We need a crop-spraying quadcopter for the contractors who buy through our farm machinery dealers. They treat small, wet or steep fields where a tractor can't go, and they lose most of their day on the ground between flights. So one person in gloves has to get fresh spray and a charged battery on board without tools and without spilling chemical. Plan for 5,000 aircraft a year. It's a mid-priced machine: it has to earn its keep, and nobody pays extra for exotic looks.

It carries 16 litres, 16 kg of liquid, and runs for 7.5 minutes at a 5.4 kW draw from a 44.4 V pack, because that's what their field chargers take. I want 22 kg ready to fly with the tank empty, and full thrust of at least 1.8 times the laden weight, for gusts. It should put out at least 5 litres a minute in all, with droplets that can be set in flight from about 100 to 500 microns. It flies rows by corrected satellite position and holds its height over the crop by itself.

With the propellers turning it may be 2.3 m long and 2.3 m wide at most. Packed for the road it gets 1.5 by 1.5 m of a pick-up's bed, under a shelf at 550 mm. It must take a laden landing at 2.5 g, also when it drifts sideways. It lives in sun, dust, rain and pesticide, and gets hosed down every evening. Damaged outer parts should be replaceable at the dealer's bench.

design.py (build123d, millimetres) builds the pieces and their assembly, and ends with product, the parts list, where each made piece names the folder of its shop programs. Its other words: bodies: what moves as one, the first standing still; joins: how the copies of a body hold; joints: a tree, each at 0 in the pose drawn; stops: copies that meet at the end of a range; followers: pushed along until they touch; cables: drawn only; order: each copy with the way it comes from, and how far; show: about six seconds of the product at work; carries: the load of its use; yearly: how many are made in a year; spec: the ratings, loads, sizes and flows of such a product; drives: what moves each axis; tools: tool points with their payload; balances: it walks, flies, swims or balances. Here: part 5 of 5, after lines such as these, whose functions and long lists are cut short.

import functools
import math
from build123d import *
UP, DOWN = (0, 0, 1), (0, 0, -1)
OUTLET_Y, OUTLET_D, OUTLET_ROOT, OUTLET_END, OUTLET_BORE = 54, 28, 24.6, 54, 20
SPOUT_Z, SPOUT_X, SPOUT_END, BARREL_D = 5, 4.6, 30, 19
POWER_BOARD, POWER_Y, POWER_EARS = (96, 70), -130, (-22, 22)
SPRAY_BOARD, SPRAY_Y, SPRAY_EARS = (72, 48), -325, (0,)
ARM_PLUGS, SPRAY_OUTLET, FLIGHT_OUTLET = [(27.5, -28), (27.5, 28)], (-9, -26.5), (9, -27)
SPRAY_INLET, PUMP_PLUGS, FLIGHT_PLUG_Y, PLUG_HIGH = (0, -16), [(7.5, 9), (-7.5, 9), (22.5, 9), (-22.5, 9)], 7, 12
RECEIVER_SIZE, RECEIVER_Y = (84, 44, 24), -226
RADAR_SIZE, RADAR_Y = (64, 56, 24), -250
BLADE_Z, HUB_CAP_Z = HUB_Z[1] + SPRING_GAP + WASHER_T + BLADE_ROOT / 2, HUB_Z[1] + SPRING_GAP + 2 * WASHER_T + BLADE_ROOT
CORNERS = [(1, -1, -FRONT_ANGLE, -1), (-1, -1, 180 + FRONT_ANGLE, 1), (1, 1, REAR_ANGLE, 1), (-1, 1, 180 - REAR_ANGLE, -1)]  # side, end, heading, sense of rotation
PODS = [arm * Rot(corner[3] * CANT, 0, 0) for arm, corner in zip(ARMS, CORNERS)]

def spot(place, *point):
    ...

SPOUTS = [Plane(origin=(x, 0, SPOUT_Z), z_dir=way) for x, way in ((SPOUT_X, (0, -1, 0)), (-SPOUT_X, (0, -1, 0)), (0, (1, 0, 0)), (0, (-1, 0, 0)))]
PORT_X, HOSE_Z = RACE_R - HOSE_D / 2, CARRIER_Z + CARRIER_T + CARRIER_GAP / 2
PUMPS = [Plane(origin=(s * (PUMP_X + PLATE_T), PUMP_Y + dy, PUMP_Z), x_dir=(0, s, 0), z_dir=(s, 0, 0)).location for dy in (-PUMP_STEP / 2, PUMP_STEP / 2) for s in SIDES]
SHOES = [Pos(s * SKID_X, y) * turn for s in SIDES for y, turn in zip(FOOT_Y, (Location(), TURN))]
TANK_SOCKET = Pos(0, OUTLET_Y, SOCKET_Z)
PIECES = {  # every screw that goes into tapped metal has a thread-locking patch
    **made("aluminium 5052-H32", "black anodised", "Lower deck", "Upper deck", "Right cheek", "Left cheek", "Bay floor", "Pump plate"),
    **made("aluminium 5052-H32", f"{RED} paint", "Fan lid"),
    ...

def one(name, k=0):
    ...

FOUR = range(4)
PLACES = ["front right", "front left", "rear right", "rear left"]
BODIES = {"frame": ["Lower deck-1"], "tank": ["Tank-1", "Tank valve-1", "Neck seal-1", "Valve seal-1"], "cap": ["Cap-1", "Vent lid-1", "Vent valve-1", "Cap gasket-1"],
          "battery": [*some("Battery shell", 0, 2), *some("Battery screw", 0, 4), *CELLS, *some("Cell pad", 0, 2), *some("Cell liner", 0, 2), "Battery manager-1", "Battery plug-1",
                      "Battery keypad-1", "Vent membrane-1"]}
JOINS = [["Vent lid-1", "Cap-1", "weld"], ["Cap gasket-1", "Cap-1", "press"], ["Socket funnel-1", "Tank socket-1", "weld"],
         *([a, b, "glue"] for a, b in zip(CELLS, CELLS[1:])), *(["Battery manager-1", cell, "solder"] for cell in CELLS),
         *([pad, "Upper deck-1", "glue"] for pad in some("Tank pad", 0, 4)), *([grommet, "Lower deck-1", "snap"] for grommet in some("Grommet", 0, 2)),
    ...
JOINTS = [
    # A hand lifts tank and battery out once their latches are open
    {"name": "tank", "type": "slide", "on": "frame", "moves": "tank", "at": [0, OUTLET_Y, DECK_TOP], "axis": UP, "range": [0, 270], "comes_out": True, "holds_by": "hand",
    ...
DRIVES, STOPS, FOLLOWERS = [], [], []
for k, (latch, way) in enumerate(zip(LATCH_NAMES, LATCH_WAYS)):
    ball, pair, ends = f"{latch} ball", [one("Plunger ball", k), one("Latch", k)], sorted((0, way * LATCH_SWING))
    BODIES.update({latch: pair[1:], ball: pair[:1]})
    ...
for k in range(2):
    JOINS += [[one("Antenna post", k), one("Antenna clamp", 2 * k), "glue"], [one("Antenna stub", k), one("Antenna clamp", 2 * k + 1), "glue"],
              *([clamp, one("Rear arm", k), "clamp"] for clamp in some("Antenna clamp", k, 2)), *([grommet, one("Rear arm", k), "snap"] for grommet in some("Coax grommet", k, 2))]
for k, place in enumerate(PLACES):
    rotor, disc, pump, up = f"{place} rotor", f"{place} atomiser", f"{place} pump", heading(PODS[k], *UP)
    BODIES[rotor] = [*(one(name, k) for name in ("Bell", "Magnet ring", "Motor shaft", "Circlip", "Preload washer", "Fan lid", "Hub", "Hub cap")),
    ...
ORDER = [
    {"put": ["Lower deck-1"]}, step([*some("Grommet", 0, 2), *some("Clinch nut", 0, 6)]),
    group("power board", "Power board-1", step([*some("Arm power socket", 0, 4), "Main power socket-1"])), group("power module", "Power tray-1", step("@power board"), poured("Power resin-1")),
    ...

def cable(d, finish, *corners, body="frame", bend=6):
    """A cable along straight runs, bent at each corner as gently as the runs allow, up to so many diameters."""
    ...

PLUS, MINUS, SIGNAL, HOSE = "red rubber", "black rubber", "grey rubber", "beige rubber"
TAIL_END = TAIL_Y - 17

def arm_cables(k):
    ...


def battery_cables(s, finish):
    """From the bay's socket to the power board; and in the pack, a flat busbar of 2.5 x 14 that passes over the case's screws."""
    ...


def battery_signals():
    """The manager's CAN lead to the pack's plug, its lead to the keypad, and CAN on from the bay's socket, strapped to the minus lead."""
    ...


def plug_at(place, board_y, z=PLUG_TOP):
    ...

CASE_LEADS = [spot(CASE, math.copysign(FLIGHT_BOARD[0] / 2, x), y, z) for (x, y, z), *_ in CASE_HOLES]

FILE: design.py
CABLES = [
    *(run for k in FOUR for run in arm_cables(k)), *battery_cables(1, PLUS), *battery_cables(-1, MINUS), *battery_signals(),
    cable(6, PLUS, plug_at(SPRAY_OUTLET, POWER_Y), plug_at(SPRAY_OUTLET, POWER_Y, 270), plug_at(SPRAY_INLET, SPRAY_Y, 270), plug_at(SPRAY_INLET, SPRAY_Y)),
    cable(4, SIGNAL, plug_at(FLIGHT_OUTLET, POWER_Y), plug_at(FLIGHT_OUTLET, POWER_Y, 268), (30, -270, 268), (70, -305, 268), (70, *CASE_LEADS[0][1:]), CASE_LEADS[0]),
    cable(4, SIGNAL, CASE_LEADS[1], (-60, *CASE_LEADS[1][1:]), (-60, -262, 300), (-34, -262, 298), (-34, RECEIVER_Y - RECEIVER_SIZE[1] / 2, 298), bend=3.1),
    cable(4, SIGNAL, CASE_LEADS[2], (-72, *CASE_LEADS[2][1:]), (-70, -300, 210), (-20, -300, 210), (-20, RADAR_Y - RADAR_SIZE[1] / 2, 210)),
]


def flying(turns):
    return {f"{place} rotor": corner[3] * turns * 360 for place, corner in zip(PLACES, CORNERS)}


def spraying(turns):
    """Every pump feeds when it turns anticlockwise, seen on its cover."""
    return {f"{place} {unit}": turns * rate for place in PLACES for unit, rate in (("atomiser", 1080), ("pump", 360))}


FLOWS = [  # from the tank to a hose's spout, and through a pump
    {"of": "water", "bar": 0.04, "in": [0, OUTLET_Y, 100], "out": spot(TANK_SOCKET * SPOUTS[0].location, 0, 0, SPOUT_END - 2), "bore": 3},
    {"of": "water", "bar": 0.5, "in": spot(PUMPS[0], PORT_X, TAIL_END + 2, HOSE_Z), "out": spot(PUMPS[0], -PORT_X, TAIL_END + 2, HOSE_Z), "bore": 4},
]

LOADS = [
    *({"on": one("Hub", k), "newtons": 200, "way": UP, "at": spot(PODS[k], 0, 0, BLADE_Z)} for k in (0, 2)),
    {"on": "Shoe-1", "newtons": 250, "way": UP, "at": spot(SHOES[0], 0, 0, 0)},
    {"on": "Shoe-2", "newtons": 280, "way": [0.447, 0, 0.894], "at": spot(SHOES[1], 0, 0, 0)},
]

product = {
    "name": "Crop-spraying quadcopter",
    "yearly": 5000,
    "pieces": PIECES,
    "bodies": BODIES,
    "joins": JOINS,
    "joints": JOINTS,
    "stops": STOPS,
    "followers": FOLLOWERS,
    "drives": DRIVES,
    "tools": [{"on": "Tank-1", "at": [0, -5, 320], "payload_kg": 16}],
    "balances": True,
    "cables": CABLES,
    "order": ORDER,
    "show": [{"move": flying(1), "seconds": 1.5}, {"move": {**flying(7), **spraying(4)}, "seconds": 4.5, "steady": True}],
    "carries": [{"on": ["Tank-1"], "newtons": 160}],
    "spec": {"grams": 22000, "volts": 44.4, "watts": 5400, "run_hours": 0.125, "size": [None, None, 492], "flows": FLOWS, "loads": LOADS},
}
